We rent out palletising cells. Their belt axes get dust, hosing, knocks and a new site every few weeks. We need a 4.4 kW AC servo motor complete with belt pulley and mounting, 3,000 a year. On 200 V three-phase from our amplifier it gives 28.4 N·m at 1,500 rpm, 71.1 N·m peak and 3,000 rpm at most. At mid-belt the shaft takes 1,470 N across and 490 N towards the motor, with 20,000 hours' bearing life at rated speed. The axes are level, so no holding brake. At power-up it must know its angle to 0.1°, and the turns made while mains was off; the amplifier has a backup cell.

It hangs behind a wall with an opening 200 mm wide. From the opening's centre, the M12 fixings are 116 mm to each side, 51 mm up and 16 mm down. On both sides a 7 mm ledge sticks out behind the wall, its top 38.5 mm below centre. The one on the plug side is forked for a 5 mm upright pin, 123 mm out and 16 mm behind the wall. The 50 mm S8M belt runs straight down, 40.5 mm in front of the wall's rear face, on 28 teeth. Fitters must be able to take up 40 mm of belt length on site.

Bare motors also go into older machines: 180 mm square face, 114.3 mm pilot standing 3.2 mm proud, four M12 bolts on a 200 mm circle, 35 mm shaft. Our cables end in MIL-DTL-5015 plugs, size 22 with four contacts and size 20 with seventeen, both on one side. Keep it under 32 kg, 300 mm wide, 230 high, 280 behind the wall and 90 in front. IP67 with plugs on, though the shaft opening need only stand splashes. Up to 40 °C.

---

## What the belt does to the shaft

Twenty-eight teeth at 8 mm pitch give a pitch radius of 28 × 8 / 2π = 35.65 mm. Rated torque therefore pulls 28.4 / 0.03565 = 797 N, and peak torque 1,994 N. The peak pull is above the 1,470 N side load in the brief, which is reached at 1,470 × 0.03565 = 52 N·m, or sooner with tension in the slack strand. I size the mounting for 2,000 N and report the conflict in the check.

The belt runs 73 mm ahead of the front bearing's middle, and the bearings stand 146.5 mm apart. At 1,470 N the front bearing carries 1,470 × 219.5 / 146.5 = 2,200 N and the rear one 730 N.

## Main choices

| Question | Taken | Alternative | Why it loses |
|---|---|---|---|
| Torque | Rotor drives the pulley directly | Half-size motor with 2:1 gears | Saves about 52 mm of core, but gears and their bearings take it back; the motor must reach 6,000 rpm |
| Belt take-up | Motor slides on its mounting | Idler on one strand | Adds a bearing in the dust and bends the belt once more |
| Room for the pilot | Spacer between motor and plate | Plate opening enlarged to about 115 × 140 mm | Leaves 20 mm of steel between opening and bolt slots instead of 34 mm |
| Frame | Extrusion | Die casting | 1.5° of draft over 158 mm is 4.1 mm a side, in a bore that must grip the stator |
| Encoder | Own bearings, sprung mount | Disc straight on the motor shaft | Lines are 0.12 mm apart at 20 mm radius, so shaft run-out would show |

## Getting 28.4 N·m from 105 mm of core

The rotor is 95 mm across its glass band, in a 96.6 mm stator bore, so the air gap is 0.8 mm. Shear at the rotor is 28.4 / (2π × 0.0475² × 0.105) = 19 kPa, high but reasonable for a self-cooled magnet motor that can shed heat into a wall. The 5.5 mm² conductors carry 32.7 / 5.5 = 5.9 A/mm². At 3,000 rpm the back voltage is 28.4 × 314 / (√3 × 32.7) = 157 V, below the 200 V supply.

Thirty-six slots and eight poles cog every 5°. Each row has three magnets stepped by 1.6°, close to a third of that, so their cogging largely cancels.

The stator is 0.22 mm larger than its aluminium bore. At 180 °C the frame opens by about 0.62 mm and the stator drops in. At 100 °C running temperature aluminium has outgrown steel by 0.15 mm, which leaves 0.07 mm of grip.

## Shaft, bearings and pulley

The 6209 front bearing is clamped and takes the thrust. The 6206 behind floats in a steel sleeve against a wave washer, since an aluminium seat would open by 0.04 mm at 60 K rise. With about 33 kN capacity and 2,240 N equivalent load, the front bearing lasts (33,000 / 2,240)³ × 10⁶ / 90,000 = about 35,000 h at 1,500 rpm.

At the 35 mm shoulder the belt bends the shaft with 1,470 × 0.0485 = 71 N·m, or 17 MPa nominal; peak torque adds 8 MPa of shear. The key sees 71.1 / 0.0175 = 4,060 N on 50 × 3 mm, 27 MPa.

The pulley stays 0.5 mm clear of the shaft's shoulder. An end disc bears on shaft and pulley alike: one M6 screw goes into the shaft and two into the pulley's 9 mm end wall. To make room for those two, the shaft ends in a 20 mm nose. The belt has 55 mm between guide flange and disc.

## Hanging it on the wall

Four M12 bolts slide in slots that allow 25 mm, which takes up 50 mm of belt. Peak pull, about 265 N of weight and peak torque ask each bolt to hold (1,994 + 265) / 4 + 71.1 / (4 × 0.1) = 743 N by friction. At a coefficient of 0.15 that is 5 kN of clamp, well within the 40 kN or so that an M12 of class 8.8 gives.

The 5 mm plate spans 26 mm from the motor's edge to each fixing. Peak belt pull makes 1,994 × 0.0405 = 81 N·m, which the motor's overhang eases. Across fixings 67 mm apart that is 600 N on each lower one, plus 122 N of thrust. On a strip 47 mm wide this gives 722 × 26 × 6 / (47 × 25) = 96 MPa, under half the yield of S235. Fatigue isn't shown: the pull repeats, and the plate has a 2.5 mm inner corner beside each lower fixing, which must be worked out before release.

An angle welded to the plate's edge carries the pin for the machine's fork. A flat lug with a 5.5 mm hole is welded beside it.

## Angle at power-up

A glass disc gives 4,096 positions a turn, or 0.088°. Two magnetic switches count turns on the backup cell. A 0.3 mm spring plate lets the encoder follow the shaft but keeps it from turning. Its arc slots give 15° each way to match the encoder to the magnets.

## Keeping water out

Both bracket spigots and the bearing cap have O-rings. Cover and power box stand on metal feet, which let their gaskets be squeezed from 1.5 to 1.2 mm and no further. A lip seal closes the shaft.

## Materials and processes at 3,000 a year

| Pieces | Material | Process | What it asks of the shape |
|---|---|---|---|
| Frame | 6063-T6 | Extruded, sawn, bored | One section; fins and screw ports run lengthwise |
| Brackets, cap, box, cover | A380 | Die-cast, seats machined | Draft, even walls, 0.6 mm stock on machined faces |
| Stator and rotor sheets | M400-50A | Stamped, bonded | 210 sheets of 0.5 mm each |
| Shaft, pulley, sleeve | C45 | Turned; shaft ground, pulley hobbed | Centres; relief for broach and taps |
| Encoder housing, shaft | 6061-T6, stainless 303 | Turned | Housing's bearing bore and reading face in one holding |
| Plate, stops, spacer, discs, holding plate | S235 | Laser-cut; angle bent; guide flange bored and bevelled | Flat outlines |
| Stop pin | S355 | Sawn bar | Plain 5 mm rod |
| Balance plates | Stainless 304 | Laser-cut, bored | Plain rings |
| Spring mount | Spring steel 301 | Laser-cut | Flat leaves |
| Dust ring | PBT-GF30 | Moulded | Thin walls |
| Box and cover gaskets | NBR | Die-cut | One thickness |
| Encoder boards | FR4 | Etched, placed | Flat outlines, drilled |

Bearings, magnets, seals, screws, code disc and both connectors are bought.

## Leads, build and service

The four power leads are soldered to their connector on the bench, drawn through a window in the frame and spliced at the open rear end. No slack lies in the box. A bowed harness lets the encoder cover come off far enough to unplug it.

The stator goes into the warm frame first, then box and leads, then the rotor with its front bracket and cap already on. Rear bracket, encoder and cover follow, then spacer, plate and pulley. On site, four nuts at the front free the belt adjustment and three screws free the pulley. A replaced encoder must be set to the magnets again.

## Check against the brief

| Target | Verdict |
|---|---|
| 28.4 N·m at 1,500 rpm, up to 40 °C | To be tested; it relies on the wall as heat sink |
| 71.1 N·m peak | Motor output to be tested. Missed through this belt: 1,994 N exceeds the shaft's side-load rating, which is reached at 52 N·m or sooner. The rating must rise to cover peak pull plus slack-strand tension, with shaft, bearings, front bracket and mounting recalculated and tested; until then the fitted belt tension and the amplifier's torque limit must together keep both strands' pull within 1,470 N |
| 3,000 rpm | To be tested; 157 V back voltage |
| 1,470 N across, 490 N along | Shaft and bearings met by calculation, with 17 MPa nominal shaft bending, or 51 MPa if tripled for the sharp shoulder, against a fatigue limit of about 250 MPa for C45, and the bearing life below; the cast front bracket to be tested |
| 20,000 h | Front bearing about 35,000 h by fatigue; grease and encoder bearings to be tested |
| Angle to 0.1°, turns kept | To be tested; the disc resolves 0.088°, but its centring adds error |
| 40 mm belt take-up | Met, 50 mm; there is no jacking screw, so the fitter must lever the 27 kg motor up against the belt, and with the nuts loose it can drop up to 25 mm and crush fingers. Before release the plate must get a jacking screw that lifts the motor and holds it |
| 32 kg | Met by estimate, 28.5 kg |
| 300 wide, 230 high | Met, 269 and 206 mm, at both ends of travel |
| 280 behind, 90 in front | Met, 251 and 79 mm |
| Wall, ledges, belt line, older machines, plugs | Met by the given interface sizes, with only 1 mm to the ledges, of which play in the fixing holes can take 0.5 mm, so the ledges' tolerance has still to be asked of the buyer, and except that the 35 mm shaft steps down to 20 mm over its last 10 mm and a 62 mm collar round it stands 9 mm out of the flange, which older machines may not allow. Before delivery to those, bare motors need a shaft left at 35 mm to its end and a cap faced level with the pilot, two more variants to stock |
| IP67 | To be tested, as are splashes at the lip seal |
| Hosing, knocks, frequent moves | Not shown. IP67 covers dust and a dip, not jets, so a hose test is needed too; the shocks of a site move must be agreed, then tried on the encoder's glass disc and the projecting connectors |
| 3,000 a year | Processes suit it; not costed |

The weak spots are these. The stator's dowel and stop screw pass through the frame wall under the label, with no O-ring. Before release, sealing compound over both must be added to the build, ahead of the label. The hobbed pulley groove only approximates the belt standard's arcs, so belt wear needs a test. The plate's paint lies in the clamped joint, so the nuts must be checked again after the first hours of running. None of the changes called for here and in the table is in the model yet: it still has the shaft, bearings and front bracket rated for 1,470 N across, the stepped shaft end and the raised collar, and it lacks the jacking screw and the sealing compound over dowel and stop screw.

design.py (build123d, millimetres) builds the pieces and their assembly, and ends with product, the parts list, where each made piece names the folder of its shop programs. Its other words: bodies: what moves as one, the first standing still; joins: how the copies of a body hold; joints: a tree, each at 0 in the pose drawn; holds_by: the pair that keeps a setting, or hand, or load; stops: copies that meet at the end of a range; cables: drawn only; order: each copy with the way it comes from, and how far; show: about six seconds of the product at work; yearly: how many are made in a year; spec: the ratings, loads, sizes and flows of such a product; drives: what moves each axis. Part 1 of 3:

FILE: design.py
from functools import cache
from math import acos, cos, degrees, pi, radians, sin, sqrt, tan

from build123d import *


# Stations (..._AT) run along the shaft from the flange face, plus toward the pulley. Round pieces are built about Z.
# Half sections are lists of (radius, z), or (radius, z, corner radius).

# ---- Shop allowances
STOCK, CORED = 0.6, 0.25  # on die-cast faces that are machined, and in cored holes that are drilled
DRAFT_OUT, DRAFT_IN = 1.5, 3
EDGE = 0.5  # lead-in chamfers
PRESS, SHRINK = 0.07, 0.09  # interference of steel on steel, and of the warmed rear bracket on its sleeve
TIGHT = 0.01  # shaft over the bore of a bearing; a side, the dowel's grip and the pulley's play
BOND, SLIP, SPIGOT_PLAY = 0.03, 0.04, 0.1  # clearance of bonded bearings, of small spigots and of the brackets' spigots
CLEAR = {2: 2.4, 2.5: 2.9, 3: 3.4, 4: 4.5, 5: 5.3, 6: 6.6, 12: 13.5}
PITCH = {2: 0.4, 2.5: 0.45, 3: 0.5, 4: 0.7, 5: 0.8, 6: 1, 12: 1.75}
DRILL_POINT = 140

# ---- Flange: 180 square, pilot 114.3 h6, four holes of 13.5 on a 200 circle
SQUARE, CORNERS_D, FLANGE_T = 180, 230, 18
PILOT_D, PILOT_H = 114.3, 3.2
BOLT_R, BOLT_PAD_D = 100, 22
AXIS_H = SQUARE / 2

# ---- Frame
FRAME_L = 158
REAR_AT = -FLANGE_T - FRAME_L
BARREL_R, LOBE_HALF, LOBE_ROUND = 86.5, 57, 4
FINS = (0, 7, 14, 21.5, 29, 37, 45)  # from the middle outward, the same on both sides
FIN_T, FIN_ROUND = 2.8, 1
BANK_TOP, BANK_ROOT, BANK_INNER = 54.7, 56, 51.5  # the outer fin leans in
SERRATIONS, SERRATION_PITCH, SERRATION_R = 10, 1.9, 0.5
GROOVE_Y, GROOVE_W, GROOVE_DEPTH = 32, 3.5, 6
TIE_R, TIE_ANGLE, TIE_DEPTH = 94, 59, 16  # four M6 screw ports
PORT_BOSS_D, PORT_FLOOR, VOID_D = 12, 87, 10
STATOR_D, REAR_BORE_D = 165, 163
SPIGOT_L, SPIGOT_INNER_R = 7, 78
CORD, CORD_GROOVE_W, CORD_GROOVE_DEPTH, CORD_FROM = 1.5, 2.2, 1.2, 2  # O-rings on the spigots
WINDOW_AT, WINDOW_L, WINDOW_W, WINDOW_ROUND = -156, 24, 23, 4.5  # for the power leads
LAND_DEPTH, LAND_MARGIN, LAND_ROUND = 0.3, 2, 5.5  # the milled seat of the power box and the earth lug, masked against paint
LABEL_AT, LABEL_L, LABEL_W, LABEL_T = -61, 50, 28, 0.2

# ---- Stator: 36 slots, 210 sheets
SHEET_T, SHEETS = 0.5, 210
CORE_L = SHEET_T * SHEETS
CORE_FRONT_AT = -44
CORE_REAR_AT = CORE_FRONT_AT - CORE_L
SLOTS, STATOR_BORE_D, TOOTH_W = 36, 96.6, 4.8
SLOT_MOUTH_W, SLOT_NECK_R, SLOT_INNER_R, SLOT_OUTER_R, SLOT_ROUND = 2.4, 49.3, 50.5, 70, 2
LINER_T, LINER_CUFF = 0.3, 2.5
STATOR_SHRINK = 0.22  # the frame goes on at 180 C; at 100 C it still grips by 0.07, which holds over 1000 N m, and it lets go only at 137 C
DOWEL_D, DOWEL_L, DOWEL_AT, NOTCH_W, NOTCH_DEPTH = 5, 10, -52, 5.3, 3  # pressed in first, the dowel guides the core's notch as the stator goes in
CORE_SCREW_L, CORE_SCREW_Y, STACK_PLAY = 10, 8, 0.6  # an M6 set screw stands before the core as its front stop; it and the dowel lie under the label
END_TURN = [(50.5, 3), (73, 3, 2), (75, 9, 8), (75, 20, 7), (57, 20, 7), (57, 7.5, 4), (50.5, 3.5)]  # z from the core's face

# ---- Rotor: eight poles of surface magnets
POLES, MAGNET_ROWS, MAGNET_ARC, MAGNET_L = 8, 3, 39, 34.6  # a row of three leaves 1.2 between the balance plates
MAGNET_SKEW = 1.6  # degrees from magnet to magnet of a row, against cogging: the end ones lie against opposite ribs, the gluing fixture centres the middle one
ROTOR_D, MAGNET_T, BAND_T, RIB_W, RIB_H = 85, 4.5, 0.5, 2, 1
CORE_SEAT_D, BALANCE_D, BALANCE_T = 50, 92, 4
CORE_KEY_W, CORE_KEY_H, CORE_KEY_L, CORE_KEY_SEAT = 14, 9, 100, 5.5  # DIN 6885

# ---- Bearings and seal (bore, outside, width)
FRONT_BEARING, REAR_BEARING, ENCODER_BEARING = (45, 85, 19), (30, 62, 16), (15, 24, 5)  # 6209, 6206, 6802
SEAL, SEAL_NIP = (45, 62, 7), 0.2
BEARING_FRONT_AT = -12
BEARING_BACK_AT = BEARING_FRONT_AT - FRONT_BEARING[2]
SHIM_T, RING_LAND_D = 0.2, 77  # the shim is picked so that the cap nips the outer ring by 0.05
CLIP_T, CLIP_GROOVE_D, CLIP_GROOVE_W, CLIP_W, CLIP_LUG_D, CLIP_HOLE_D = 1.75, 42.5, 1.85, 4.7, 6.7, 2.5  # DIN 471 45
HOLDER_D, HOLDER_T = 104, 6
HOLDER_PIN_D, HOLDER_PIN_L, HOLDER_PIN_HOLE_D = 4, 14, 4.2  # two dowels, half in the bracket, on which the holding plate stays with the cap off
WAVE_H, WAVE_BORE, WAVE_T, WAVES, WAVE_PRELOAD = 2, 53, 0.6, 4, 0.2
SLEEVE_D, SLEEVE_L, SLEEVE_GROOVE_Z, SLEEVE_PLAY = 68, 19, 9, 0.05  # the bore closes by 0.03 in the bracket

# ---- Front bracket and bearing cap
WEB_T, RIM_T, HUB_R, RIB_T, TIE_BOSS_D, CAP_LUG_D = 4, 3.5, 47, 3, 15, 8.5
POCKET_AT, POCKET_ROUND, PILOT_WALL_R = -13.5, 2, (63, 67.5)
TIE_HEAD_D, TIE_HEAD_H = 11, 6.5
RECESS_D, RECESS_AT = 107, -4
CAP_D, CAP_SCREW_R, CAP_HEAD_D, CAP_HEAD_H = 105, 47.5, 7.5, 4
CAP_DISH_D, CAP_DISH_AT, CAP_EYE_D, CAP_EYE_AT, CAP_HOLE_D = 76, 0.2, 52, -0.6, 46
CAP_COLLAR_D, CAP_COLLAR_AT = 62, 9  # stands in the plate's opening, round the pulley's hub
CAP_POCKET_R, CAP_POCKET_DEPTH, CAP_RIB_W, CAP_BOSS_W = (41, 49.5), 4, 5, 15
SEAL_AT, SEAL_BOSS_R, SCREW_RING_DEPTH = -2.8, 34.5, 2

# ---- Rear bracket, z rearward from the frame's end
REAR_RIM_T, REAR_BOSS_H = 3, 14
REAR_HUB_R, REAR_WALL, REAR_HOLE_D, MOUNT_BOSS_D = 38.5, 5.5, 24, 7.5
SEAT_H, LIP_H, LIP_R = 9, 12, (42, 45)  # the cover's seat and pilot
COVER_TAP, MOUNT_TAP = 8.5, 5.5
COVER_KEY_R, COVER_KEY_W = 54, 3.5  # a rib in the cover's receptacle pocket; any other way round, the cover stands on it

# ---- Encoder cover
GASKET_T, GASKET_GAP = 1.5, 1.2  # cover and box stand on metal feet, which set the squeeze
COVER_H, COVER_R, COVER_WALL, COVER_ROUND, COVER_DRAFT = 54, 48.5, 3, 3, 1
COVER_LIP, COVER_LIP_T, COVER_SCREW_R, COVER_EAR_D = 2, 5, 54, 11
PAD_X, PAD_HALF, PAD_WALL = 65, 22, 5
COVER_AT = REAR_AT - SEAT_H - GASKET_GAP

# ---- Power box and the MIL-DTL-5015 receptacles (flange, hole square, thread, tail, pin)
POWER_AT, SIGNAL_AT = -147, -219
BOX_L, BOX_W, BOX_KNEE, BOX_H, BOX_TOP, BOX_WALL, BOX_ROUND = 58, 50, 11, 25.5, 42, 3, 3  # the whole gasket lies on the frame
BOX_POST_D, BOX_FOOT, FOOT_PLAY = 7, (7.4, 10), 0.3
POWER = dict(flange=41.3, holes=31.75, thread=34.9, tail=32.2, pin=3.6)  # MS3102E22-22P, 1 3/8-18 UNEF; the tail is the largest rear barrel of shell size 22
SIGNAL = dict(flange=38.1, holes=29.4, thread=31.75, tail=29, pin=1.6)  # MS3102E20-29P, 1 1/4-18 UNEF; the tail is the largest rear barrel of shell size 20
SHELL_FLANGE_T, SHELL_L, SHELL_WALL, SHELL_DEPTH, SHELL_TAIL_L, CUP_L = 3.2, 20, 2.5, 15, 6, 4
POWER_PIN_PITCH, SIGNAL_PIN_RINGS = 9.6, ((9.5, 11), (4.6, 5), (0, 1))
SHELL_GASKET_T, SHELL_GAP, SEAL_WASHER = 0.8, 0.65, (3.6, 7.5, 1)
LUG_T, LUG_W, LUG_REACH, LUG_BARREL, LUG_H = 1, 9.5, 14, (5.6, 7), 3.3  # ring terminal for M5; LUG_H is the height of its barrel's axis
EARTH_POINT, LUG_ANGLE = (6, 16), 30  # from the middle of the box
LEAD_D, GROMMET_LIP = 3.6, 0.7  # 5.5 mm2 in ETFE
LEAD_RING_R, LEAD_RING_ANGLES, EARTH_SPLICE_ANGLE = 78, (22, 45, 70), 100  # the leads lie round the rear end turn, up to their splices

# ---- Encoder, z rearward from the face of its housing
MOUNT_T, MOUNT_R, MOUNT_SCREW_R, MOUNT_RINGS, MOUNT_ARM_W = 0.3, 37.5, 16.5, (11, 20, 22, 35), 4
LEAF_L, LEAF_W, LEAF_SLIT_W, MOUNT_FLATS = 26, 1, 1, 62  # one pair of leaves carries the mount's hub; the other, along its flats, carries the ears
MOUNT_TRIM, MOUNT_EAR_R, MOUNT_EAR_ANGLE = 15, 41, 21  # arc slots let the housing turn so far each way
HOUSING_D, HOUSING_T, HOUSING_HUB_D, HOUSING_L, HOUSING_LIP_D = 64, 6.5, 42, 12, 21.5
ENCODER_AT = REAR_AT - SEAT_H - MOUNT_T - HOUSING_L
PRELOAD_SHIM_T = 0.3  # between the outer rings; the inner rings are bonded under a weight, which takes up the pair's play
DETECTOR_T, SENSOR_H, SENSOR_GAP = 1, 0.9, 0.7  # with the tolerances of bearings, board and chip the gap is 0.25 to 0.9
DISC_Z = DETECTOR_T + SENSOR_H + SENSOR_GAP
DISC_D, DISC_BORE, DISC_T, DISC_SEAT_D, DISC_SEAT_T = 50, 12, 1.1, 24, 1.5
DISC_HUB_Z, HUB_FLATS, HUB_FLATS_L = 20, 10, 3.5  # for a spanner, above the main board's parts
TURN_MAGNET, TURN_SENSOR_R = (16, 4), 10.5
RING_H, RING_WALL, RING_SKIRT, POST_R, POST_D, POST_ANGLE = 12, 1.6, 2, 29.5, 6, 60
TRACK_R, LED_D, LED_L, LED_FLANGE_D, LED_PITCH = 20, 4.7, 6.2, 5.4, 2.54  # TO-18 with a lens
LED_FLANGE_T, LED_PAD_T = 1, 1  # an insulating pad keeps the can off the board's lands
RETAINER_W, RETAINER_T, RETAINER_Z = 15, 1.6, 6.5
BOARD_D, BOARD_T, BOARD_HOLE_D, BOARD_CLEAR = 67, 1.6, 13, {2: 2.5, 2.5: 2.7}
DETECTOR_X, DETECTOR_L, DETECTOR_W = 22, 14, 27
DETECTOR_SCREW = (4, 10.5)  # outside the disc: the board is shifted in its wide holes until it meets the tracks, then screwed down
RIBBON_X, RIBBON_PITCH, RIBBON_WIRES, RIBBON_T, RIBBON_SLOT, LEAD_HOLE_D = 27.3, 1, 8, 0.3, (11, 2), 0.9
SOCKET_X, SOCKET_SIZE = 13, (5.3, 13.2, 1.9)  # for the flat cable, 1 mm pitch
PLUG_X, PLUG_WAYS, PLUG_PITCH, PLUG_H, PLUG_ROW, PLUG_HOLE_D = -19, 10, 2, 8, -0.55, 0.75  # JST PH

# ---- Shaft: 35 mm, DIN 6885 key 10 x 8 x 60; it ends 79 mm out, in a short nose with an M6 thread
SHAFT_D, SHAFT_END_AT, SHOULDER_AT = 35, 79, 3
NOSE_D, NOSE_AT, NOSE_TAP = 20, 69, 12  # carries the pulley's end wall, which the two outer end screws need at 17 from the axis
COLLAR_D, REAR_SHOULDER_D, TAIL_D = 55, 38, 20
STUB_D, STUB_AT, STUB_L, STUB_TAP = 9, -184, 10, 9
KEY_W, KEY_H, KEY_L, KEY_AT, KEY_SEAT, KEYWAY_R = 10, 8, 60, 36, 5, 20.8
ROTOR_ANGLE = 59

# ---- Pulley: 28 teeth for an S8M belt, 50 wide
TEETH, PULLEY_D, TEETH_AT = 28, 69.9, 24
PULLEY_AT = SHOULDER_AT + 0.5  # clear of the shoulder: the end disc bears on shaft and pulley alike
# The groove is as wide as that of ISO 13050 type S at mid-flank (4.85 at 1 deep, 4.45 at 1.5) and wider above and below, so the belt's tooth has 0.1 a side.
MODULE, FLANK_ANGLE, GAP_EXTRA = 2.5, 25, 2  # involute flanks from the hob in place of the standard's arcs
TIP_ROUND = 0.75  # the standard's, for the belt's root fillets
PULLEY_HUB_D, GUIDE_SEAT_D = 48, 58
GUIDE_D, GUIDE_T, GUIDE_BEVEL = 82, 3, 1.2
STAKES, STAKE_W, STAKE_H, STAKE_LAND = 6, 3, 0.8, 1.5  # behind the guide flange
END_SCREW_PITCH = 34
RELIEF_D, RELIEF_W = 44, 3  # where keyway and tapped holes run out
LOCK_WASHER = {4: (4.1, 7.6, 1), 5: (5.1, 9.2, 1.3), 6: (6.1, 11.8, 1.5), 12: (12.2, 21.5, 3)}  # JIS B1251

# ---- Tension plate, from the middle of its opening
PLATE_AT, PLATE_T = 6, 5
PLATE_W, PLATE_TOP, WING_BOTTOM, TONGUE_W, PLATE_ROUND, TONGUE_CHAMFER = 260, 103, -37.5, 190, 5, 10
OPENING_D, TRAVEL, SLOT_W = 102, 25, 14
SMALL_HOLE, SMALL_HOLE_D = (109, 91.5), 7
FIXING_X, FIXING_Y, FIXING_D = 116, (51, -16), 13
WASHER = (13, 26, 3.2)  # JIS B1256 M12
SPACER_BORE = PILOT_D + 0.5
STOP_T, ANGLE_W, ANGLE_TOP, ANGLE_H, ANGLE_REACH, ANGLE_BEND_R, ANGLE_CHAMFERS = 4, 39, -34, 46, 26, 4, (7, 4)
PIN_D, PIN_HOLE_D, PIN_L, PIN_X, PIN_BACK = 5, 5.1, 20, 28, 16
STOP_L, STOP_W, STOP_TOP, STOP_CHAMFER, STOP_HOLE_D, STOP_HOLE_Y = 61, 20, -28, 2.5, 5.5, 41

BOLT_SQUARE = BOLT_R * sqrt(2)
PLATE_FACE_AT = PLATE_AT + PLATE_T
PLATE_BOTTOM = -AXIS_H - TRAVEL / 2
BASE = (Align.CENTER, Align.CENTER, Align.MIN)
TOP = (Align.CENTER, Align.CENTER, Align.MAX)


def polar(radius, angle):
    return radius * cos(radians(angle)), radius * sin(radians(angle))


def circle_of(radius, count, first=0):
    return [polar(radius, first + 360 * k / count) for k in range(count)]


def square_of(side):
    return circle_of(side / sqrt(2), 4, 45)


def lean(height, angle=DRAFT_IN):
    return abs(height) * tan(radians(angle))


def outline(corners, plane=Plane.XY):
    """A face through (x, y) or (x, y, radius) corners."""
    with BuildSketch() as sketch:
        Polygon(*[c[:2] for c in corners], align=None)
        for x, y, *radius in corners:
            if radius:
                fillet(sketch.vertices().sort_by_distance((x, y, 0))[0], radius[0])
    return plane * sketch.face()


def half_section(corners):
    return outline(corners, Plane.XZ)


def tube_section(bore, outside, z0, z1, edge=0):
    """Half section of a ring, with all four edges broken by edge."""
    a, b = bore / 2, outside / 2
    if not edge:
        return [(a, z0), (b, z0), (b, z1), (a, z1)]
    return [(a + edge, z0), (b - edge, z0), (b, z0 + edge), (b, z1 - edge), (b - edge, z1), (a + edge, z1), (a, z1 - edge), (a, z0 + edge)]


def tap_drill_depth(size, depth):
    return depth + 3 * PITCH[size]


def rounded(face, radius):
    """What a circle of this radius can reach of a face."""
    with BuildSketch() as sketch:
        add(face)
        offset(amount=-radius)
        offset(amount=radius)
    return sketch.sketch


def cored_lead(diameter):
    """The room of the die's pin for a hole that is drilled later, from z = 0 down."""
    mouth = diameter / 2 - CORED
    depth = 2.8 * 2 * mouth
    return Solid.revolve(half_section([(0, 0), (mouth, 0), (mouth - lean(depth), -depth), (0, -depth)]), 360, Axis.Z)


@cache
def tapped_hole(size, depth):
    """The room of a blind tapped hole, from z = 0 down: thread, drilled run-out and point."""
    core, floor = (size - PITCH[size]) / 2, tap_drill_depth(size, depth)
    point = core / tan(radians(DRILL_POINT / 2))
    return Solid.revolve(half_section([(0, 0), (size / 2, 0), (size / 2, -depth), (core, -depth), (core, -floor), (0, -floor - point)]), 360, Axis.Z)


@cache
def reamed_hole(diameter, depth):
    """The room of a blind hole that grips a dowel, from z = 0 down: seat, drilled run-out and point."""
    seat, core, floor = diameter / 2 - TIGHT, diameter / 2 - 0.1, depth + 1
    point = core / tan(radians(DRILL_POINT / 2))
    return Solid.revolve(half_section([(0, 0), (seat, 0), (seat, -depth), (core, -depth), (core, -floor), (0, -floor - point)]), 360, Axis.Z)


# ---------------------------------------------------------------- Housing

TIE_POINTS = circle_of(TIE_R, 4, TIE_ANGLE)
REAR_TIE_POINTS = [(-x, y) for x, y in TIE_POINTS]
BOX_SCREW_POINTS, POWER_PIN_POINTS = square_of(POWER["holes"]), square_of(POWER_PIN_PITCH)
BANK_FOOT = sqrt(BARREL_R**2 - BANK_ROOT**2)
BANK = [(-BANK_ROOT, BANK_FOOT), (-BANK_ROOT, -BANK_FOOT), (-BANK_TOP, -AXIS_H), (BANK_TOP, -AXIS_H), (BANK_ROOT, -BANK_FOOT), (BANK_ROOT, BANK_FOOT), (BANK_TOP, AXIS_H), (-BANK_TOP, AXIS_H)]


@cache
def body_outline():
    """The cross that the frame and the rear bracket share: barrel, two side lobes and two fin banks."""
    with BuildSketch() as sketch:
        Circle(BARREL_R)
        RectangleRounded(SQUARE, 2 * LOBE_HALF, LOBE_ROUND)
        Polygon(*BANK, align=None)
        fillet(sketch.vertices().filter_by(lambda v: abs(Vector(v).length - BARREL_R) < 0.01 or abs(v.Y) > AXIS_H - 0.01), FIN_ROUND)
    return sketch.face()


@cache
def frame_section():
    """The extruded profile, without its bore."""
    flanks = [(a + FIN_T / 2, b - FIN_T / 2) for a, b in zip(FINS, FINS[1:])] + [(FINS[-1] + FIN_T / 2, BANK_INNER)]
    port = TIE_POINTS[0]
    with BuildSketch() as gaps:
        for left, right in flanks + [(-b, -a) for a, b in flanks]:
            with Locations((left, PORT_FLOOR if left < port[0] < right else 0)):
                Rectangle(right - left, SQUARE, align=Align.MIN)
        Circle(BARREL_R, mode=Mode.SUBTRACT)
        with Locations(port):
            Circle(PORT_BOSS_D / 2, mode=Mode.SUBTRACT)
        fillet([v for gap in gaps.faces() for v in gap.vertices().sort_by(Axis.Y)[:2]], FIN_ROUND / 2)
    with BuildSketch() as sketch:
        add(body_outline())
        with PolarLocations(0, 2):
            add(gaps.sketch, mode=Mode.SUBTRACT)
        with GridLocations(SQUARE, 2 * GROOVE_Y, 2, 2):
            SlotOverall(2 * GROOVE_DEPTH, GROOVE_W, mode=Mode.SUBTRACT)
        tips = [x for pair in flanks for x in pair]
        fillet(sketch.vertices().filter_by(lambda v: abs(v.Y) > AXIS_H - 0.01 and min(abs(abs(v.X) - x) for x in tips) < 0.01), FIN_ROUND)
        for k in range(SERRATIONS):
            down = (k + 1.5) * SERRATION_PITCH
            with GridLocations(2 * (BANK_TOP + (BANK_ROOT - BANK_TOP) * down / (AXIS_H - BANK_FOOT) + SERRATION_R / 5), 2 * (AXIS_H - down), 2, 2):
                Circle(SERRATION_R, mode=Mode.SUBTRACT)
        with Locations(*TIE_POINTS):
            Circle((6 - PITCH[6]) / 2, mode=Mode.SUBTRACT)
        with Locations(*REAR_TIE_POINTS[1::2]):
            Circle(VOID_D / 2, mode=Mode.SUBTRACT)
    return sketch.face()


CORE_STOP = CORE_REAR_AT - REAR_AT
FRAME_BORE = [(STATOR_D / 2 + EDGE, FRAME_L), (STATOR_D / 2, FRAME_L - 3 * EDGE), (STATOR_D / 2, CORE_STOP), (REAR_BORE_D / 2, CORE_STOP), (REAR_BORE_D / 2, 3 * EDGE), (REAR_BORE_D / 2 + EDGE, 0)]
FRAME_SIDE = Plane(origin=(-AXIS_H, 0, -REAR_AT), x_dir=(0, 0, 1), z_dir=(-1, 0, 0))  # x is the station
SIDE_HOLE_DEPTH = 12
LAND_OUT, LAND_L, LAND_W = AXIS_H - LAND_DEPTH, BOX_L + 2 * (LAND_MARGIN + LAND_ROUND), BOX_W + 2 * LAND_MARGIN
LAND_AT = POWER_AT - LAND_ROUND  # it runs out at the frame's rear end
CORE_SCREW_AT = CORE_FRONT_AT + STACK_PLAY + 6 / 2


def make_frame():
    with BuildPart() as frame:
        extrude(frame_section(), FRAME_L)
        revolve(half_section([(0, FRAME_L), *FRAME_BORE, (0, 0)]), mode=Mode.SUBTRACT)
        for z, way in ((0, BASE), (FRAME_L, TOP)):
            with Locations(*[(x, y, z) for x, y in TIE_POINTS]):
                Cylinder(6 / 2, TIE_DEPTH, align=way, mode=Mode.SUBTRACT)
        with BuildSketch(FRAME_SIDE):
            with Locations((WINDOW_AT, 0)):
                RectangleRounded(WINDOW_L, WINDOW_W, WINDOW_ROUND)
            with Locations(*[(POWER_AT + x, y) for x, y in BOX_SCREW_POINTS]):
                Circle(3 / 2)
            with Locations((POWER_AT + EARTH_POINT[0], EARTH_POINT[1])):
                Circle(5 / 2)
            with Locations((DOWEL_AT, 0)):
                Circle(DOWEL_D / 2 - TIGHT)
            with Locations((CORE_SCREW_AT, CORE_SCREW_Y)):
                Circle(6 / 2)
        extrude(amount=-SIDE_HOLE_DEPTH, mode=Mode.SUBTRACT)
        with BuildSketch(FRAME_SIDE):
            with Locations((LAND_AT, 0)):
                RectangleRounded(LAND_L, LAND_W, LAND_ROUND)
        extrude(amount=-LAND_DEPTH, mode=Mode.SUBTRACT)
    return frame.part


def spigot(diameter, z):
    """A bracket's spigot with its O-ring groove, from the joint face at z toward -z."""
    r, root = (diameter - SPIGOT_PLAY) / 2, diameter / 2 - CORD_GROOVE_DEPTH
    a, b, end = z - CORD_FROM, z - CORD_FROM - CORD_GROOVE_W, z - SPIGOT_L
    return [(r, z), (r, a), (root, a), (root, b), (r, b), (r, end + EDGE), (r - EDGE, end)]


def spigot_casting(diameter, z):
    """The spigot as cast, on the joint face at z, as far as the ring's inner edge at its end."""
    end = z - SPIGOT_L - STOCK
    return [(diameter / 2 + STOCK + lean(SPIGOT_L, DRAFT_OUT), z - STOCK, 1), (diameter / 2 + STOCK, end), (SPIGOT_INNER_R, end)]


BOLT_POINTS = square_of(BOLT_SQUARE)
CAP_SCREW_POINTS, HOLDER_PIN_POINTS = circle_of(CAP_SCREW_R, 4, 45), circle_of(CAP_SCREW_R, 2)
SCREW_RING_D = 4 + 2 * CORD_GROOVE_DEPTH  # seat of the O-ring on a cap screw's plain shank
FRONT_OUTSIDE = [(PILOT_D / 2 - EDGE, PILOT_H), (PILOT_D / 2, PILOT_H - EDGE), (PILOT_D / 2, 0), (CORNERS_D / 2, 0)]
FRONT_INSIDE = [(RECESS_D / 2 + EDGE, PILOT_H), (RECESS_D / 2, PILOT_H - EDGE), (RECESS_D / 2, RECESS_AT), (FRONT_BEARING[1] / 2 + EDGE, RECESS_AT), (FRONT_BEARING[1] / 2, RECESS_AT - EDGE),
                (FRONT_BEARING[1] / 2, BEARING_BACK_AT + EDGE), (FRONT_BEARING[1] / 2 + EDGE, BEARING_BACK_AT)]
CORE_JOINT_AT = BEARING_FRONT_AT  # where the die's two cores meet in the bearing seat


@cache
def flange_outline(inset=0):
    with BuildSketch() as sketch:
        Rectangle(SQUARE - 2 * inset, SQUARE - 2 * inset)
        Circle(CORNERS_D / 2 - inset, mode=Mode.INTERSECT)
    return sketch.face()


@cache
def flange_pockets():
    """The fields between rim, pilot, bosses and ribs in the flange's face"""
    with BuildSketch() as fields:
        add(flange_outline(RIM_T))
        Circle(PILOT_WALL_R[1], mode=Mode.SUBTRACT)
        with PolarLocations(0, 4, 0, 180):
            Rectangle(CORNERS_D, RIB_T, mode=Mode.SUBTRACT)
        for points, diameter in ((BOLT_POINTS, BOLT_PAD_D), (TIE_POINTS, TIE_BOSS_D)):
            with Locations(*points):
                Circle(diameter / 2, mode=Mode.SUBTRACT)
    with BuildSketch() as pockets:
        for field in fields.faces():
            add(rounded(field, POCKET_ROUND))
    return pockets.sketch


@cache
def front_bracket_casting():
    seat, hub_end, back = FRONT_BEARING[1] / 2 - STOCK, BEARING_BACK_AT - STOCK, -FLANGE_T - STOCK
    floor, web = RECESS_AT - WEB_T, POCKET_AT - WEB_T
    with BuildPart() as casting:
        extrude(Plane.XY.offset(STOCK) * flange_outline(), back - STOCK, taper=DRAFT_OUT)
        Cylinder(SPIGOT_INNER_R + 1, 2 * SQUARE, mode=Mode.SUBTRACT)
        revolve(half_section([
            (BARREL_R, STOCK), (BARREL_R, back), *spigot_casting(STATOR_D, -FLANGE_T), (SPIGOT_INNER_R - lean(SPIGOT_L), web, 1), (PILOT_WALL_R[0] + lean(web + WEB_T), web, 1), (PILOT_WALL_R[0], -WEB_T, 1.5),
            (PILOT_D / 2 + 1, -WEB_T, 1.5), (PILOT_D / 2 - 1, floor, 2), (HUB_R + lean(hub_end - floor, 2), floor, 1.5), (HUB_R, hub_end), (seat, hub_end), (seat - lean(hub_end - CORE_JOINT_AT, 2), CORE_JOINT_AT), (seat, RECESS_AT + STOCK),
            (RECESS_D / 2 - STOCK - lean(PILOT_H - RECESS_AT), RECESS_AT + STOCK, 1), (RECESS_D / 2 - STOCK, PILOT_H + STOCK), (PILOT_D / 2 + STOCK, PILOT_H + STOCK), (PILOT_D / 2 + STOCK + lean(PILOT_H), STOCK, 0.5)]))
        with BuildPart(mode=Mode.SUBTRACT) as pockets:
            extrude(Plane.XY.offset(STOCK) * flange_pockets(), POCKET_AT - STOCK, taper=DRAFT_IN)
            fillet(pockets.edges().group_by(Axis.Z)[0], 0.8)
        with Locations(*[(x, y, floor + 1) for x, y in CAP_SCREW_POINTS + HOLDER_PIN_POINTS]):
            Cone(CAP_LUG_D / 2, CAP_LUG_D / 2 + lean(hub_end - floor, 2), floor + 1 - hub_end, align=TOP)
        with Locations(*[(x, y, STOCK) for x, y in BOLT_POINTS]):
            Cone(CLEAR[12] / 2 - CORED - lean(FLANGE_T, 2), CLEAR[12] / 2 - CORED, STOCK - back, align=TOP, mode=Mode.SUBTRACT)
        with Locations(*[(x, y, STOCK) for x, y in TIE_POINTS]):
            Cone(TIE_HEAD_D / 2 - CORED - lean(TIE_HEAD_H), TIE_HEAD_D / 2 - CORED, TIE_HEAD_H, align=TOP, mode=Mode.SUBTRACT)
            Cone(CLEAR[6] / 2 - CORED - lean(FLANGE_T, 2), CLEAR[6] / 2 - CORED, STOCK - back, align=TOP, mode=Mode.SUBTRACT)
        for z, way in ((RECESS_AT + STOCK, 0), (hub_end, 180)):
            for points, diameter in ((CAP_SCREW_POINTS, CLEAR[4]), (HOLDER_PIN_POINTS, HOLDER_PIN_D)):
                with Locations(*[Pos(x, y, z) * Rot(way, 0, 0) for x, y in points]):
                    add(cored_lead(diameter), mode=Mode.SUBTRACT)
    return casting.part


def make_front_bracket():
    far, hub_end, end = CORNERS_D, BEARING_BACK_AT, -FLANGE_T - SPIGOT_L
    with BuildPart() as bracket:
        add(front_bracket_casting())
        revolve(half_section([(far, 0), *FRONT_OUTSIDE[2::-1], *FRONT_INSIDE, (PILOT_D / 2, hub_end), (PILOT_D / 2, end), *spigot(STATOR_D, -FLANGE_T)[::-1], (far, -FLANGE_T)]), mode=Mode.INTERSECT)
        with Locations(*BOLT_POINTS):
            Hole(CLEAR[12] / 2)
        with Locations(*TIE_POINTS):
            CounterBoreHole(CLEAR[6] / 2, TIE_HEAD_D / 2, TIE_HEAD_H)
        with Locations(*[(x, y, RECESS_AT) for x, y in CAP_SCREW_POINTS]):
            CounterBoreHole(CLEAR[4] / 2, SCREW_RING_D / 2, SCREW_RING_DEPTH)
        with Locations(*[Pos(x, y, hub_end) * Rot(180, 0, 0) for x, y in HOLDER_PIN_POINTS]):
            add(reamed_hole(HOLDER_PIN_D, HOLDER_PIN_L / 2), mode=Mode.SUBTRACT)
    return bracket.part


CAP_END_AT = BEARING_FRONT_AT + SHIM_T
CAP_SPIGOT_R = (FRONT_BEARING[1] - SLIP) / 2
CAP_OUTSIDE = [(CAP_SPIGOT_R - EDGE, CAP_END_AT), (CAP_SPIGOT_R, CAP_END_AT + EDGE), (CAP_SPIGOT_R, RECESS_AT), (CAP_D / 2, RECESS_AT)]
CAP_SEAL_END_AT = SEAL_AT - SEAL[2]
CAP_GROOVE = (FRONT_BEARING[1] / 2 - CORD_GROOVE_DEPTH, RECESS_AT - CORD_FROM, RECESS_AT - CORD_FROM - CORD_GROOVE_W)  # root, from, to
CAP_INSIDE = [(SEAL[1] / 2 + EDGE, CAP_SEAL_END_AT), (SEAL[1] / 2, CAP_SEAL_END_AT + 2 * EDGE), (SEAL[1] / 2, SEAL_AT), (CAP_HOLE_D / 2, SEAL_AT), (CAP_HOLE_D / 2, CAP_EYE_AT)]


@cache
def bearing_cap_casting():
    under, end, seal_r, land = RECESS_AT - STOCK, CAP_END_AT - STOCK, SEAL[1] / 2 - STOCK, RING_LAND_D / 2
    with BuildSketch(Plane.XY.offset(PILOT_H)) as pockets:
        Circle(CAP_POCKET_R[1])
        Circle(CAP_POCKET_R[0], mode=Mode.SUBTRACT)
        for angle, width in ((0, CAP_RIB_W), (45, CAP_BOSS_W)):
            with PolarLocations(0, 2, angle, 180):
                Rectangle(CAP_D, width, mode=Mode.SUBTRACT)
        fillet(pockets.vertices(), 1.5)
    with BuildPart() as casting:
        revolve(half_section([
            (CAP_D / 2, under), (CAP_D / 2 - lean(PILOT_H - under, 2), PILOT_H, 0.5), (CAP_DISH_D / 2, PILOT_H, 0.5), (CAP_DISH_D / 2 - 0.5, CAP_DISH_AT, 1), (CAP_COLLAR_D / 2, CAP_DISH_AT, 1),
            (CAP_COLLAR_D / 2 - lean(CAP_COLLAR_AT - CAP_DISH_AT), CAP_COLLAR_AT, 1.2), (CAP_EYE_D / 2 + lean(CAP_COLLAR_AT - CAP_EYE_AT, 4), CAP_COLLAR_AT, 0.5),
            (CAP_EYE_D / 2, CAP_EYE_AT, 1), (CAP_HOLE_D / 2 - STOCK, CAP_EYE_AT), (CAP_HOLE_D / 2 - STOCK - 0.3, SEAL_AT - STOCK), (seal_r - lean(SEAL[2]), SEAL_AT - STOCK, 1),
            (seal_r, CAP_SEAL_END_AT), (SEAL_BOSS_R, CAP_SEAL_END_AT), (SEAL_BOSS_R + 0.5, RECESS_AT, 1), (land - 0.6, RECESS_AT, 1), (land, end),
            (CAP_SPIGOT_R + STOCK, end), (CAP_SPIGOT_R + STOCK + lean(end - under, 2), under, 1)]))
        with BuildPart(mode=Mode.SUBTRACT) as room:
            extrude(pockets.sketch, -CAP_POCKET_DEPTH, taper=2 * DRAFT_IN)
            fillet(room.edges().group_by(Axis.Z)[0], 0.8)
    return casting.part


def make_bearing_cap():
    above, land = CAP_COLLAR_AT + 1, RING_LAND_D / 2 - 1
    with BuildPart() as cap:
        add(bearing_cap_casting())
        revolve(half_section([*CAP_OUTSIDE[:3], (CAP_D, RECESS_AT), (CAP_D, above), (CAP_HOLE_D / 2, above), *CAP_INSIDE[3::-1], (SEAL[1] / 2 + 2 * EDGE, CAP_SEAL_END_AT - 2 * EDGE), (land, CAP_END_AT)]), mode=Mode.INTERSECT)
        revolve(half_section(tube_section(2 * CAP_GROOVE[0], CAP_D, *CAP_GROOVE[1:])), mode=Mode.SUBTRACT)
        with Locations(*[(x, y, PILOT_H) for x, y in CAP_SCREW_POINTS]):
            CounterBoreHole(CLEAR[4] / 2, CAP_HEAD_D / 2, CAP_HEAD_H)
    return cap.part


def make_holding_plate():
    """Clamps the front bearing's outer ring from inside"""
    with BuildPart() as plate:
        Cylinder(HOLDER_D / 2, HOLDER_T, align=BASE)
        Hole(RING_LAND_D / 2)
        with Locations(*CAP_SCREW_POINTS):
            Hole(4 / 2)
        with Locations(*HOLDER_PIN_POINTS):
            Hole(HOLDER_PIN_HOLE_D / 2)
    return plate.part


COVER_SCREW_POINTS = circle_of(COVER_SCREW_R, 4, 45)
MOUNT_POINTS = circle_of(MOUNT_R, 2, 90)
PAD_CAST_X = PAD_X + STOCK / 2 + lean(COVER_H, COVER_DRAFT)


@cache
def keyhole(radius, half, reach, corner=2):
    """The cover's outline: a circle with the receptacle's pad toward +X."""
    with BuildSketch() as sketch:
        Circle(radius)
        Rectangle(reach, 2 * half, align=(Align.MIN, Align.CENTER))
        fillet(sketch.vertices().filter_by(lambda v: v.X > 0), corner)
    return sketch.face()


@cache
def cover_flange(more=0):
    with BuildSketch() as sketch:
        add(keyhole(COVER_R + COVER_LIP + more, PAD_HALF + COVER_LIP + more, PAD_CAST_X + 0.3 + more, 4))
        with Locations(*COVER_SCREW_POINTS):
            Circle(COVER_EAR_D / 2 + more)
        fillet(sketch.vertices().filter_by(lambda v: min(abs((Vector(v) - Vector(p)).length - COVER_EAR_D / 2 - more) for p in COVER_SCREW_POINTS) < 0.01 and Vector(v).length < COVER_R + COVER_LIP + more + 0.01), 2)
    return sketch.face()


def cover_room():
    return keyhole(COVER_R - COVER_WALL, PAD_HALF - COVER_WALL, PAD_X - PAD_WALL, 3)


SLEEVE_END = WAVE_H - SLEEVE_L
REAR_INSIDE = [(SLEEVE_D / 2 + EDGE, SLEEVE_END), (SLEEVE_D / 2, SLEEVE_END + EDGE), (SLEEVE_D / 2, WAVE_H), (REAR_HOLE_D / 2, WAVE_H), (REAR_HOLE_D / 2, REAR_WALL)]
REAR_HEAD_SEAT, COVER_FOOT_H = REAR_BOSS_H - TIE_HEAD_H, SEAT_H + GASKET_GAP


@cache
def rear_bracket_casting():
    seat, hub_end, roof = SLEEVE_D / 2 - STOCK, SLEEVE_END - STOCK, REAR_WALL - WEB_T
    with BuildPart() as casting:
        extrude(Plane.XY.offset(-STOCK) * body_outline(), REAR_RIM_T + STOCK, taper=DRAFT_IN)
        with Locations(*[(x, y, -STOCK) for x, y in REAR_TIE_POINTS]):
            Cone(TIE_BOSS_D / 2 + lean(REAR_BOSS_H, 2), TIE_BOSS_D / 2, REAR_BOSS_H + STOCK, align=BASE)
        fillet(casting.edges().group_by(Axis.Z)[-1], 0.8)
        with BuildSketch(Plane.XY.offset(REAR_RIM_T - 1)):
            with PolarLocations((COVER_R + SPIGOT_INNER_R) / 2, 8, 22.5):
                Rectangle(SPIGOT_INNER_R - COVER_R + 4, RIB_T)
        extrude(amount=REAR_WALL - REAR_RIM_T + 1, taper=2 * DRAFT_IN)
        extrude(Plane.XY.offset(REAR_RIM_T - 1) * cover_flange(0.5), SEAT_H - REAR_RIM_T + 1, taper=DRAFT_IN)
        with BuildPart(mode=Mode.SUBTRACT) as well:
            extrude(Plane.XY.offset(SEAT_H) * cover_room(), REAR_WALL - SEAT_H, taper=2 * DRAFT_IN)
            fillet(well.edges().group_by(Axis.Z)[0], 0.8)
        revolve(half_section([(LIP_R[0] - 2, REAR_WALL - 1), (LIP_R[1] + 0.9, REAR_WALL - 1), (LIP_R[1] + 0.2, SEAT_H), (LIP_R[1], LIP_H, 0.8), (LIP_R[0], LIP_H, 0.8),
                              (LIP_R[0] - 0.4, REAR_WALL, 1), (LIP_R[0] - 2, REAR_WALL)]))
        with BuildSketch(Plane.XY.offset(REAR_WALL - 1)):
            with Locations((LIP_R[0] + 0.5, 0)):
                RectangleRounded(COVER_KEY_R - LIP_R[0] - 0.5, COVER_KEY_W, 1.2, align=(Align.MIN, Align.CENTER))
        extrude(amount=REAR_BOSS_H - REAR_WALL + 1, taper=DRAFT_IN)
        with Locations(*[(x, y, REAR_WALL - 1) for x, y in MOUNT_POINTS]):
            Cone(MOUNT_BOSS_D / 2 + 0.3, MOUNT_BOSS_D / 2, SEAT_H - REAR_WALL + 1, align=BASE)
        revolve(half_section([(BARREL_R - 2, 0), (BARREL_R - 2, -STOCK), *spigot_casting(REAR_BORE_D, 0), (SPIGOT_INNER_R - lean(SPIGOT_L), -STOCK, 1), (SPIGOT_INNER_R - 5, -STOCK), (SPIGOT_INNER_R - 5, 0)]))
        with Locations(*[(x, y, 0) for x, y in COVER_SCREW_POINTS]):
            Cone(MOUNT_BOSS_D / 2 - 0.3, MOUNT_BOSS_D / 2, 3, align=TOP)
        with Locations(*[(x, y, SEAT_H) for x, y in COVER_SCREW_POINTS]):
            Cone(MOUNT_BOSS_D / 2, MOUNT_BOSS_D / 2 - 0.1, GASKET_GAP, align=BASE)
        with BuildPart(mode=Mode.SUBTRACT) as hollow:
            extrude(Plane.XY.offset(-STOCK) * cover_room(), roof + STOCK, taper=2 * DRAFT_IN)
            fillet(hollow.edges().group_by(Axis.Z)[-1], 1)
        revolve(half_section([(REAR_HUB_R + 2.5, roof + 1), (REAR_HUB_R + 2.5, roof), (REAR_HUB_R + lean(hub_end, 2), roof, 1.5), (REAR_HUB_R, hub_end), (0, hub_end), (0, roof + 1)]))
        revolve(half_section([(0, hub_end), (seat, hub_end), (seat - lean(SLEEVE_L, 2), WAVE_H - STOCK, 1), (REAR_HOLE_D / 2 - STOCK, WAVE_H - STOCK), (REAR_HOLE_D / 2 - STOCK - 0.4, REAR_WALL), (0, REAR_WALL)]), mode=Mode.SUBTRACT)
        with Locations(*[(x, y, REAR_BOSS_H) for x, y in REAR_TIE_POINTS]):
            Cone(TIE_HEAD_D / 2 - CORED - lean(TIE_HEAD_H), TIE_HEAD_D / 2 - CORED, TIE_HEAD_H - STOCK, align=TOP, mode=Mode.SUBTRACT)
            Cone(CLEAR[6] / 2 - CORED - lean(REAR_BOSS_H, 2), CLEAR[6] / 2 - CORED, REAR_BOSS_H + STOCK, align=TOP, mode=Mode.SUBTRACT)
        with Locations(*[(x, y, COVER_FOOT_H) for x, y in COVER_SCREW_POINTS]):
            add(cored_lead(4 - PITCH[4]), mode=Mode.SUBTRACT)
    return casting.part


def make_rear_bracket():
    far = SQUARE
    with BuildPart() as bracket:
        add(rear_bracket_casting())
        revolve(half_section([(far, 0), *spigot(REAR_BORE_D, 0), (REAR_HUB_R + 2, -SPIGOT_L), (REAR_HUB_R + 2, SLEEVE_END), *REAR_INSIDE[:4], (REAR_HOLE_D / 2, far), (far, far)]), mode=Mode.INTERSECT)
        with Locations(*[(x, y, REAR_BOSS_H) for x, y in REAR_TIE_POINTS]):
            CounterBoreHole(CLEAR[6] / 2, TIE_HEAD_D / 2, TIE_HEAD_H)
        for size, depth, points, z in ((4, COVER_TAP, COVER_SCREW_POINTS, COVER_FOOT_H), (3, MOUNT_TAP, MOUNT_POINTS, SEAT_H)):
            with Locations(*[(x, y, z) for x, y in points]):
                add(tapped_hole(size, depth), mode=Mode.SUBTRACT)
    return bracket.part


SLEEVE_SECTION = tube_section(REAR_BEARING[1] + SLEEVE_PLAY, SLEEVE_D + SHRINK, 0, SLEEVE_L, EDGE)


def make_bearing_sleeve():
    """Steel seat in which the rear bearing floats; an O-ring keeps the outer ring from creeping"""
    with BuildPart() as sleeve:
        revolve(half_section(SLEEVE_SECTION))
        with Locations((0, 0, SLEEVE_GROOVE_Z)):
            Cylinder(REAR_BEARING[1] / 2 + CORD_GROOVE_DEPTH, CORD_GROOVE_W, mode=Mode.SUBTRACT)
    return sleeve.part


SIGNAL_Z = COVER_AT - SIGNAL_AT
PAD_FACE = Plane(origin=(PAD_X, 0, SIGNAL_Z), x_dir=(0, 0, 1), z_dir=(1, 0, 0))
SIGNAL_SCREW_POINTS = square_of(SIGNAL["holes"])
SIGNAL_HOLE_D = SIGNAL["tail"] + 1


@cache
def encoder_cover_casting():
    with BuildPart() as casting:
        extrude(Plane.XY.offset(-STOCK) * keyhole(COVER_R, PAD_HALF, PAD_CAST_X, 4), COVER_H + STOCK, taper=COVER_DRAFT)
        fillet(casting.edges().group_by(Axis.Z)[-1], COVER_ROUND - 0.5)
        extrude(Plane.XY.offset(-STOCK) * cover_flange(), COVER_LIP_T + STOCK, taper=2)
        with BuildPart(mode=Mode.SUBTRACT) as room:
            extrude(Plane.XY.offset(-STOCK) * cover_room(), COVER_H - COVER_WALL + STOCK, taper=DRAFT_OUT)
            fillet(room.edges().group_by(Axis.Z)[-1], 1)
    return casting.part


def make_encoder_cover():
    with BuildPart() as cover:
        add(encoder_cover_casting())
        split(bisect_by=Plane.XY)
        split(bisect_by=PAD_FACE, keep=Keep.BOTTOM)
        with Locations(*COVER_SCREW_POINTS):
            Hole(CLEAR[4] / 2)
        with BuildSketch(PAD_FACE):
            Circle(SIGNAL_HOLE_D / 2)
            with Locations(*SIGNAL_SCREW_POINTS):
                Circle(3 / 2)
        extrude(amount=-PAD_WALL - 2, mode=Mode.SUBTRACT)
    return cover.part


def make_cover_gasket():
    with BuildPart() as gasket:
        with BuildSketch():
            add(cover_flange())
            add(cover_room(), mode=Mode.SUBTRACT)
            split(bisect_by=Plane.YZ.offset(PAD_X), keep=Keep.BOTTOM)
            with Locations(*COVER_SCREW_POINTS):
                Circle(MOUNT_BOSS_D / 2 + FOOT_PLAY / 2, mode=Mode.SUBTRACT)
        extrude(amount=GASKET_T)
    return gasket.part


POWER_HOLE_D = POWER["tail"] + 1
BOX_REBATE = (BOX_L - 2 * (BOX_WALL + FOOT_PLAY), BOX_W - 2 * (BOX_WALL + FOOT_PLAY), 2)  # outside this the wall is cut back for the gasket


@cache
def power_box_casting():
    def hood(wall, top, corner):
        knee = 2 * lean(BOX_KNEE, DRAFT_IN if wall else DRAFT_OUT)
        with BuildPart(mode=Mode.PRIVATE) as solid:
            for z, length, width in ((-STOCK, BOX_L, BOX_W), (BOX_KNEE - wall / 3, BOX_L - knee, BOX_W - knee), (top, BOX_TOP + wall, BOX_TOP + wall / 2) if wall else (top, BOX_TOP, BOX_TOP)):
                with BuildSketch(Plane.XY.offset(z)):
                    RectangleRounded(length - 2 * wall, width - 2 * wall, corner)
            loft(ruled=True)
        return solid.part

    roof = BOX_H - BOX_WALL
    with BuildPart() as casting:
        add(hood(0, BOX_H + STOCK, BOX_ROUND))
        with BuildPart(mode=Mode.SUBTRACT) as room:
            add(hood(BOX_WALL, roof, BOX_ROUND / 2))
            fillet(room.edges().group_by(Axis.Z)[-1], 1)
            with BuildSketch(Plane.XY.offset(roof)):
                with GridLocations(POWER["holes"], POWER["holes"] + BOX_POST_D, 2, 2):
                    SlotCenterToCenter(BOX_POST_D, BOX_POST_D + 1, rotation=90)
            extrude(amount=-roof - STOCK, taper=2, mode=Mode.SUBTRACT)
        with Locations((0, 0, roof)):
            Cone(POWER_HOLE_D / 2 + 0.3, POWER_HOLE_D / 2, BOX_WALL + STOCK, align=BASE, mode=Mode.SUBTRACT)
        for z, way in ((BOX_H + STOCK, 0), (-STOCK, 180)):
            with Locations(*[Pos(x, y, z) * Rot(way, 0, 0) for x, y in BOX_SCREW_POINTS]):
                add(cored_lead(CLEAR[3]), mode=Mode.SUBTRACT)
    return casting.part


def make_power_box():
    """Its four milled feet stand on the frame's bare seat, which earths it."""
    with BuildPart() as box:
        add(power_box_casting())
        split(bisect_by=Plane.XY)
        split(bisect_by=Plane.XY.offset(BOX_H), keep=Keep.BOTTOM)
        with BuildSketch():
            Rectangle(2 * BOX_L, 2 * BOX_W)
            RectangleRounded(*BOX_REBATE, mode=Mode.SUBTRACT)
        extrude(amount=GASKET_GAP, mode=Mode.SUBTRACT)
        with Locations(*BOX_SCREW_POINTS):
            Hole(CLEAR[3] / 2)
    return box.part


def make_box_gasket():
    """Also the grommet that keeps the power leads off the window's edges"""
    with BuildPart() as gasket:
        with BuildSketch():
            RectangleRounded(BOX_L, BOX_W, BOX_ROUND)
            with GridLocations(POWER["holes"], BOX_W - 2 * BOX_WALL - BOX_FOOT[1], 2, 2):
                RectangleRounded(*BOX_FOOT, FOOT_PLAY, mode=Mode.SUBTRACT)
            with Locations((WINDOW_AT - POWER_AT, 0)):
                RectangleRounded(WINDOW_L - 2 * GROMMET_LIP, WINDOW_W - 2 * GROMMET_LIP, WINDOW_ROUND, mode=Mode.SUBTRACT)
            with Locations(Pos(*EARTH_POINT) * Rot(0, 0, LUG_ANGLE) * Pos(-LUG_REACH / 2, 0)):
                SlotCenterToCenter(LUG_REACH, LUG_W + 2 * FOOT_PLAY, mode=Mode.SUBTRACT)
        extrude(amount=GASKET_T)
    return gasket.part


def make_label():
    with BuildPart() as label:
        with BuildSketch():
            RectangleRounded(LABEL_L, LABEL_W, 1)
        extrude(amount=LABEL_T)
    return label.part


# ---------------------------------------------------------------- Stator and rotor


def slot_corners(inset=0):
    """A slot along +X between parallel-sided teeth, without its mouth."""
    half = lambda r: r * tan(pi / SLOTS) - TOOTH_W / 2 / cos(pi / SLOTS) - inset
    a, b = SLOT_INNER_R + inset, SLOT_OUTER_R - inset
    return [(a, -half(a)), (b, -half(b), SLOT_ROUND - inset), (b, half(b), SLOT_ROUND - inset), (a, half(a))]


SLOT = [(STATOR_BORE_D / 2 - 1, -SLOT_MOUTH_W / 2), (SLOT_NECK_R, -SLOT_MOUTH_W / 2), *slot_corners(), (SLOT_NECK_R, SLOT_MOUTH_W / 2), (STATOR_BORE_D / 2 - 1, SLOT_MOUTH_W / 2)]
NOTCH = [(-STATOR_D / 2 - 1, -NOTCH_W / 2), (NOTCH_DEPTH - STATOR_D / 2, -NOTCH_W / 2, 0.4), (NOTCH_DEPTH - STATOR_D / 2, NOTCH_W / 2, 0.4), (-STATOR_D / 2 - 1, NOTCH_W / 2)]


def make_stator_lamination():
    slot, notch = outline(SLOT), outline(NOTCH)
    with BuildPart() as sheet:
        with BuildSketch():
            Circle((STATOR_D + STATOR_SHRINK) / 2)
            add(notch, mode=Mode.SUBTRACT)
            Circle(STATOR_BORE_D / 2, mode=Mode.SUBTRACT)
            with PolarLocations(0, SLOTS):
                add(slot, mode=Mode.SUBTRACT)
        extrude(amount=SHEET_T)
    return sheet.part

def make_slot_insulation():
    """A liner in each slot, closed by its wedge; the cuffs join as a collar at each end"""
    slot, room = outline(slot_corners()), outline(slot_corners(LINER_T))
    with BuildPart() as liners:
        with BuildSketch():
            with PolarLocations(0, SLOTS):
                add(slot)
                add(room, mode=Mode.SUBTRACT)
        extrude(amount=CORE_L)
        with BuildSketch(Plane.XY.offset(-LINER_T), Plane.XY.offset(CORE_L)):
            Circle(SLOT_OUTER_R + LINER_CUFF)
            Circle(SLOT_NECK_R, mode=Mode.SUBTRACT)
            with PolarLocations(0, SLOTS):
                add(room, mode=Mode.SUBTRACT)
        extrude(amount=LINER_T)
    return liners.part


def make_winding():
    """Three phases in star, eight turns of 5.5 mm2 a slot, laced and varnished; the wires of each slot and each end as one bundle"""
    bundle, rise = outline(slot_corners(LINER_T)), END_TURN[0][1]
    with BuildPart() as winding:
        with BuildSketch(Plane.XY.offset(-rise)):
            with PolarLocations(0, SLOTS):
                add(bundle)
        extrude(amount=CORE_L + 2 * rise)
        revolve(half_section([(r, CORE_L + z, *corner) for r, z, *corner in END_TURN]))
        revolve(half_section([(r, -z, *corner) for r, z, *corner in END_TURN]))
    return winding.part


CORE_KEYWAY_R = CORE_SEAT_D / 2 + CORE_KEY_H - CORE_KEY_SEAT + 0.3


def make_rotor_lamination():
    with BuildPart() as sheet:
        with BuildSketch():
            Circle(ROTOR_D / 2)
            with PolarLocations(ROTOR_D / 2, POLES):  # ribs that place the magnets
                RectangleRounded(2 * RIB_H, RIB_W, 0.3)
            Circle(CORE_SEAT_D / 2, mode=Mode.SUBTRACT)
            with Locations((CORE_KEYWAY_R / 2, 0)):
                RectangleRounded(CORE_KEYWAY_R, CORE_KEY_W + 0.05, 0.3, mode=Mode.SUBTRACT)
        extrude(amount=SHEET_T)
    return sheet.part


def make_magnet():
    with BuildPart() as magnet:
        revolve(half_section(tube_section(ROTOR_D, ROTOR_D + 2 * MAGNET_T, 0, MAGNET_L)), revolution_arc=MAGNET_ARC)
    return magnet.part


def make_ring(bore, outside, height, edge=0):
    with BuildPart() as ring:
        revolve(half_section(tube_section(bore, outside, 0, height, edge)))
    return ring.part


BALANCE_BORE = [(CORE_SEAT_D / 2 + EDGE, BALANCE_T), (CORE_SEAT_D / 2, BALANCE_T - EDGE), (CORE_SEAT_D / 2, 0)]


def make_balance_plate():
    with BuildPart() as plate:
        revolve(half_section([*BALANCE_BORE, (BALANCE_D / 2, 0), (BALANCE_D / 2, BALANCE_T)]))
    return plate.part


def step(diameter, z, way):
    """The chamfered start of a diameter at z that runs on in the direction way."""
    return [(diameter / 2 - EDGE, z), (diameter / 2, z + way * EDGE)]


COLLAR_AT = CORE_FRONT_AT + BALANCE_T
SEAT_END_AT = CORE_REAR_AT - BALANCE_T - 1
REAR_BEARING_AT = REAR_AT + REAR_BEARING[2]
SEAL_TRACK_D = FRONT_BEARING[0] - 0.05
SHAFT_FRONT = [  # from the pulley end to the collar
    *step(NOSE_D - SLIP, SHAFT_END_AT, -1), ((NOSE_D - SLIP) / 2, NOSE_AT), *step(SHAFT_D, NOSE_AT, -1), (SHAFT_D / 2, SHOULDER_AT),
    *step(SEAL_TRACK_D, SHOULDER_AT, -1), (SEAL_TRACK_D / 2, BEARING_FRONT_AT + CLIP_GROOVE_W), (CLIP_GROOVE_D / 2, BEARING_FRONT_AT + CLIP_GROOVE_W), (CLIP_GROOVE_D / 2, BEARING_FRONT_AT),
    ((FRONT_BEARING[0] + TIGHT) / 2, BEARING_FRONT_AT), ((FRONT_BEARING[0] + TIGHT) / 2, BEARING_BACK_AT), *step(COLLAR_D, BEARING_BACK_AT, -1), (COLLAR_D / 2, COLLAR_AT)]
SHAFT_REAR = [  # from the encoder end to the collar
    *step(STUB_D - SLIP / 2, STUB_AT - STUB_L, 1), ((STUB_D - SLIP / 2) / 2, STUB_AT), *step(TAIL_D, STUB_AT, 1), (TAIL_D / 2, REAR_AT),
    *step(REAR_BEARING[0] + TIGHT, REAR_AT, 1), ((REAR_BEARING[0] + TIGHT) / 2, REAR_BEARING_AT), *step(REAR_SHOULDER_D, REAR_BEARING_AT, 1), (REAR_SHOULDER_D / 2, SEAT_END_AT),
    *step(CORE_SEAT_D + PRESS, SEAT_END_AT, 1), ((CORE_SEAT_D + PRESS) / 2, COLLAR_AT)]
CORE_KEY_AT = CORE_FRONT_AT - CORE_L / 2
KEY_SEATS = ((KEY_AT, KEY_L, KEY_W, SHAFT_D / 2 - KEY_SEAT), (CORE_KEY_AT, CORE_KEY_L, CORE_KEY_W, CORE_SEAT_D / 2 - CORE_KEY_SEAT))  # station, length, width, floor
CENTRE_D = {6: 7.5, 4: 5.5}  # mouths of the 60 degree centres


def make_shaft():
    with BuildPart() as shaft:
        revolve(half_section([(0, SHAFT_END_AT), *SHAFT_FRONT, *SHAFT_REAR[::-1], (0, STUB_AT - STUB_L)]))
        for z, length, width, floor in KEY_SEATS:
            with BuildSketch(Plane(origin=(floor, 0, z), x_dir=(0, 0, 1), z_dir=(1, 0, 0))):
                SlotOverall(length, width)
            extrude(amount=COLLAR_D, mode=Mode.SUBTRACT)
        for size, depth, end in ((6, NOSE_TAP, Pos(0, 0, SHAFT_END_AT)), (4, STUB_TAP, Pos(0, 0, STUB_AT - STUB_L) * Rot(180, 0, 0))):
            with Locations(end):
                add(tapped_hole(size, depth), mode=Mode.SUBTRACT)
                Cone(0, CENTRE_D[size] / 2, CENTRE_D[size] / 2 / tan(radians(30)), align=TOP, mode=Mode.SUBTRACT)
    return shaft.part


def make_key(length, width, height):
    with BuildPart() as key:
        with BuildSketch(Plane(origin=(0, 0, 0), x_dir=(0, 0, 1), z_dir=(1, 0, 0))):
            SlotOverall(length, width)
        extrude(amount=height)
        chamfer(key.edges().group_by(Axis.X)[-1], 0.4)
    return key.part


def make_bearing(bore, outside, width, balls):
    """Inner ring with its balls, and outer ring with its seals."""
    wall, middle = (outside - bore) / 2, (outside + bore) / 4
    ball, inner_land, outer_land = 0.3 * wall, bore / 2 + 0.3 * wall, outside / 2 - 0.25 * wall
    with BuildPart() as inner:
        revolve(half_section(tube_section(bore, 2 * inner_land, 0, width, wall / 40)))
        with Locations((0, 0, width / 2)):
            Torus(middle, ball - 0.1, mode=Mode.SUBTRACT)
            with PolarLocations(middle, balls):
                Sphere(ball, rotation=(0, 0, 90))
    with BuildPart() as outer:
        revolve(half_section(tube_section(2 * outer_land, outside, 0, width, wall / 40)))
        for z in (0.04 * width, 0.9 * width):
            revolve(half_section(tube_section(2 * inner_land + 0.08, 2 * outer_land, z, z + 0.06 * width)))
        with Locations((0, 0, width / 2)):
            Torus(middle, ball + 0.04, mode=Mode.SUBTRACT)
    return inner.part, outer.part


def make_small_bearing(bore, outside, width):
    land = bore + 0.32 * (outside - bore)
    return make_ring(bore, land, width), make_ring(land + 0.08, outside, width)
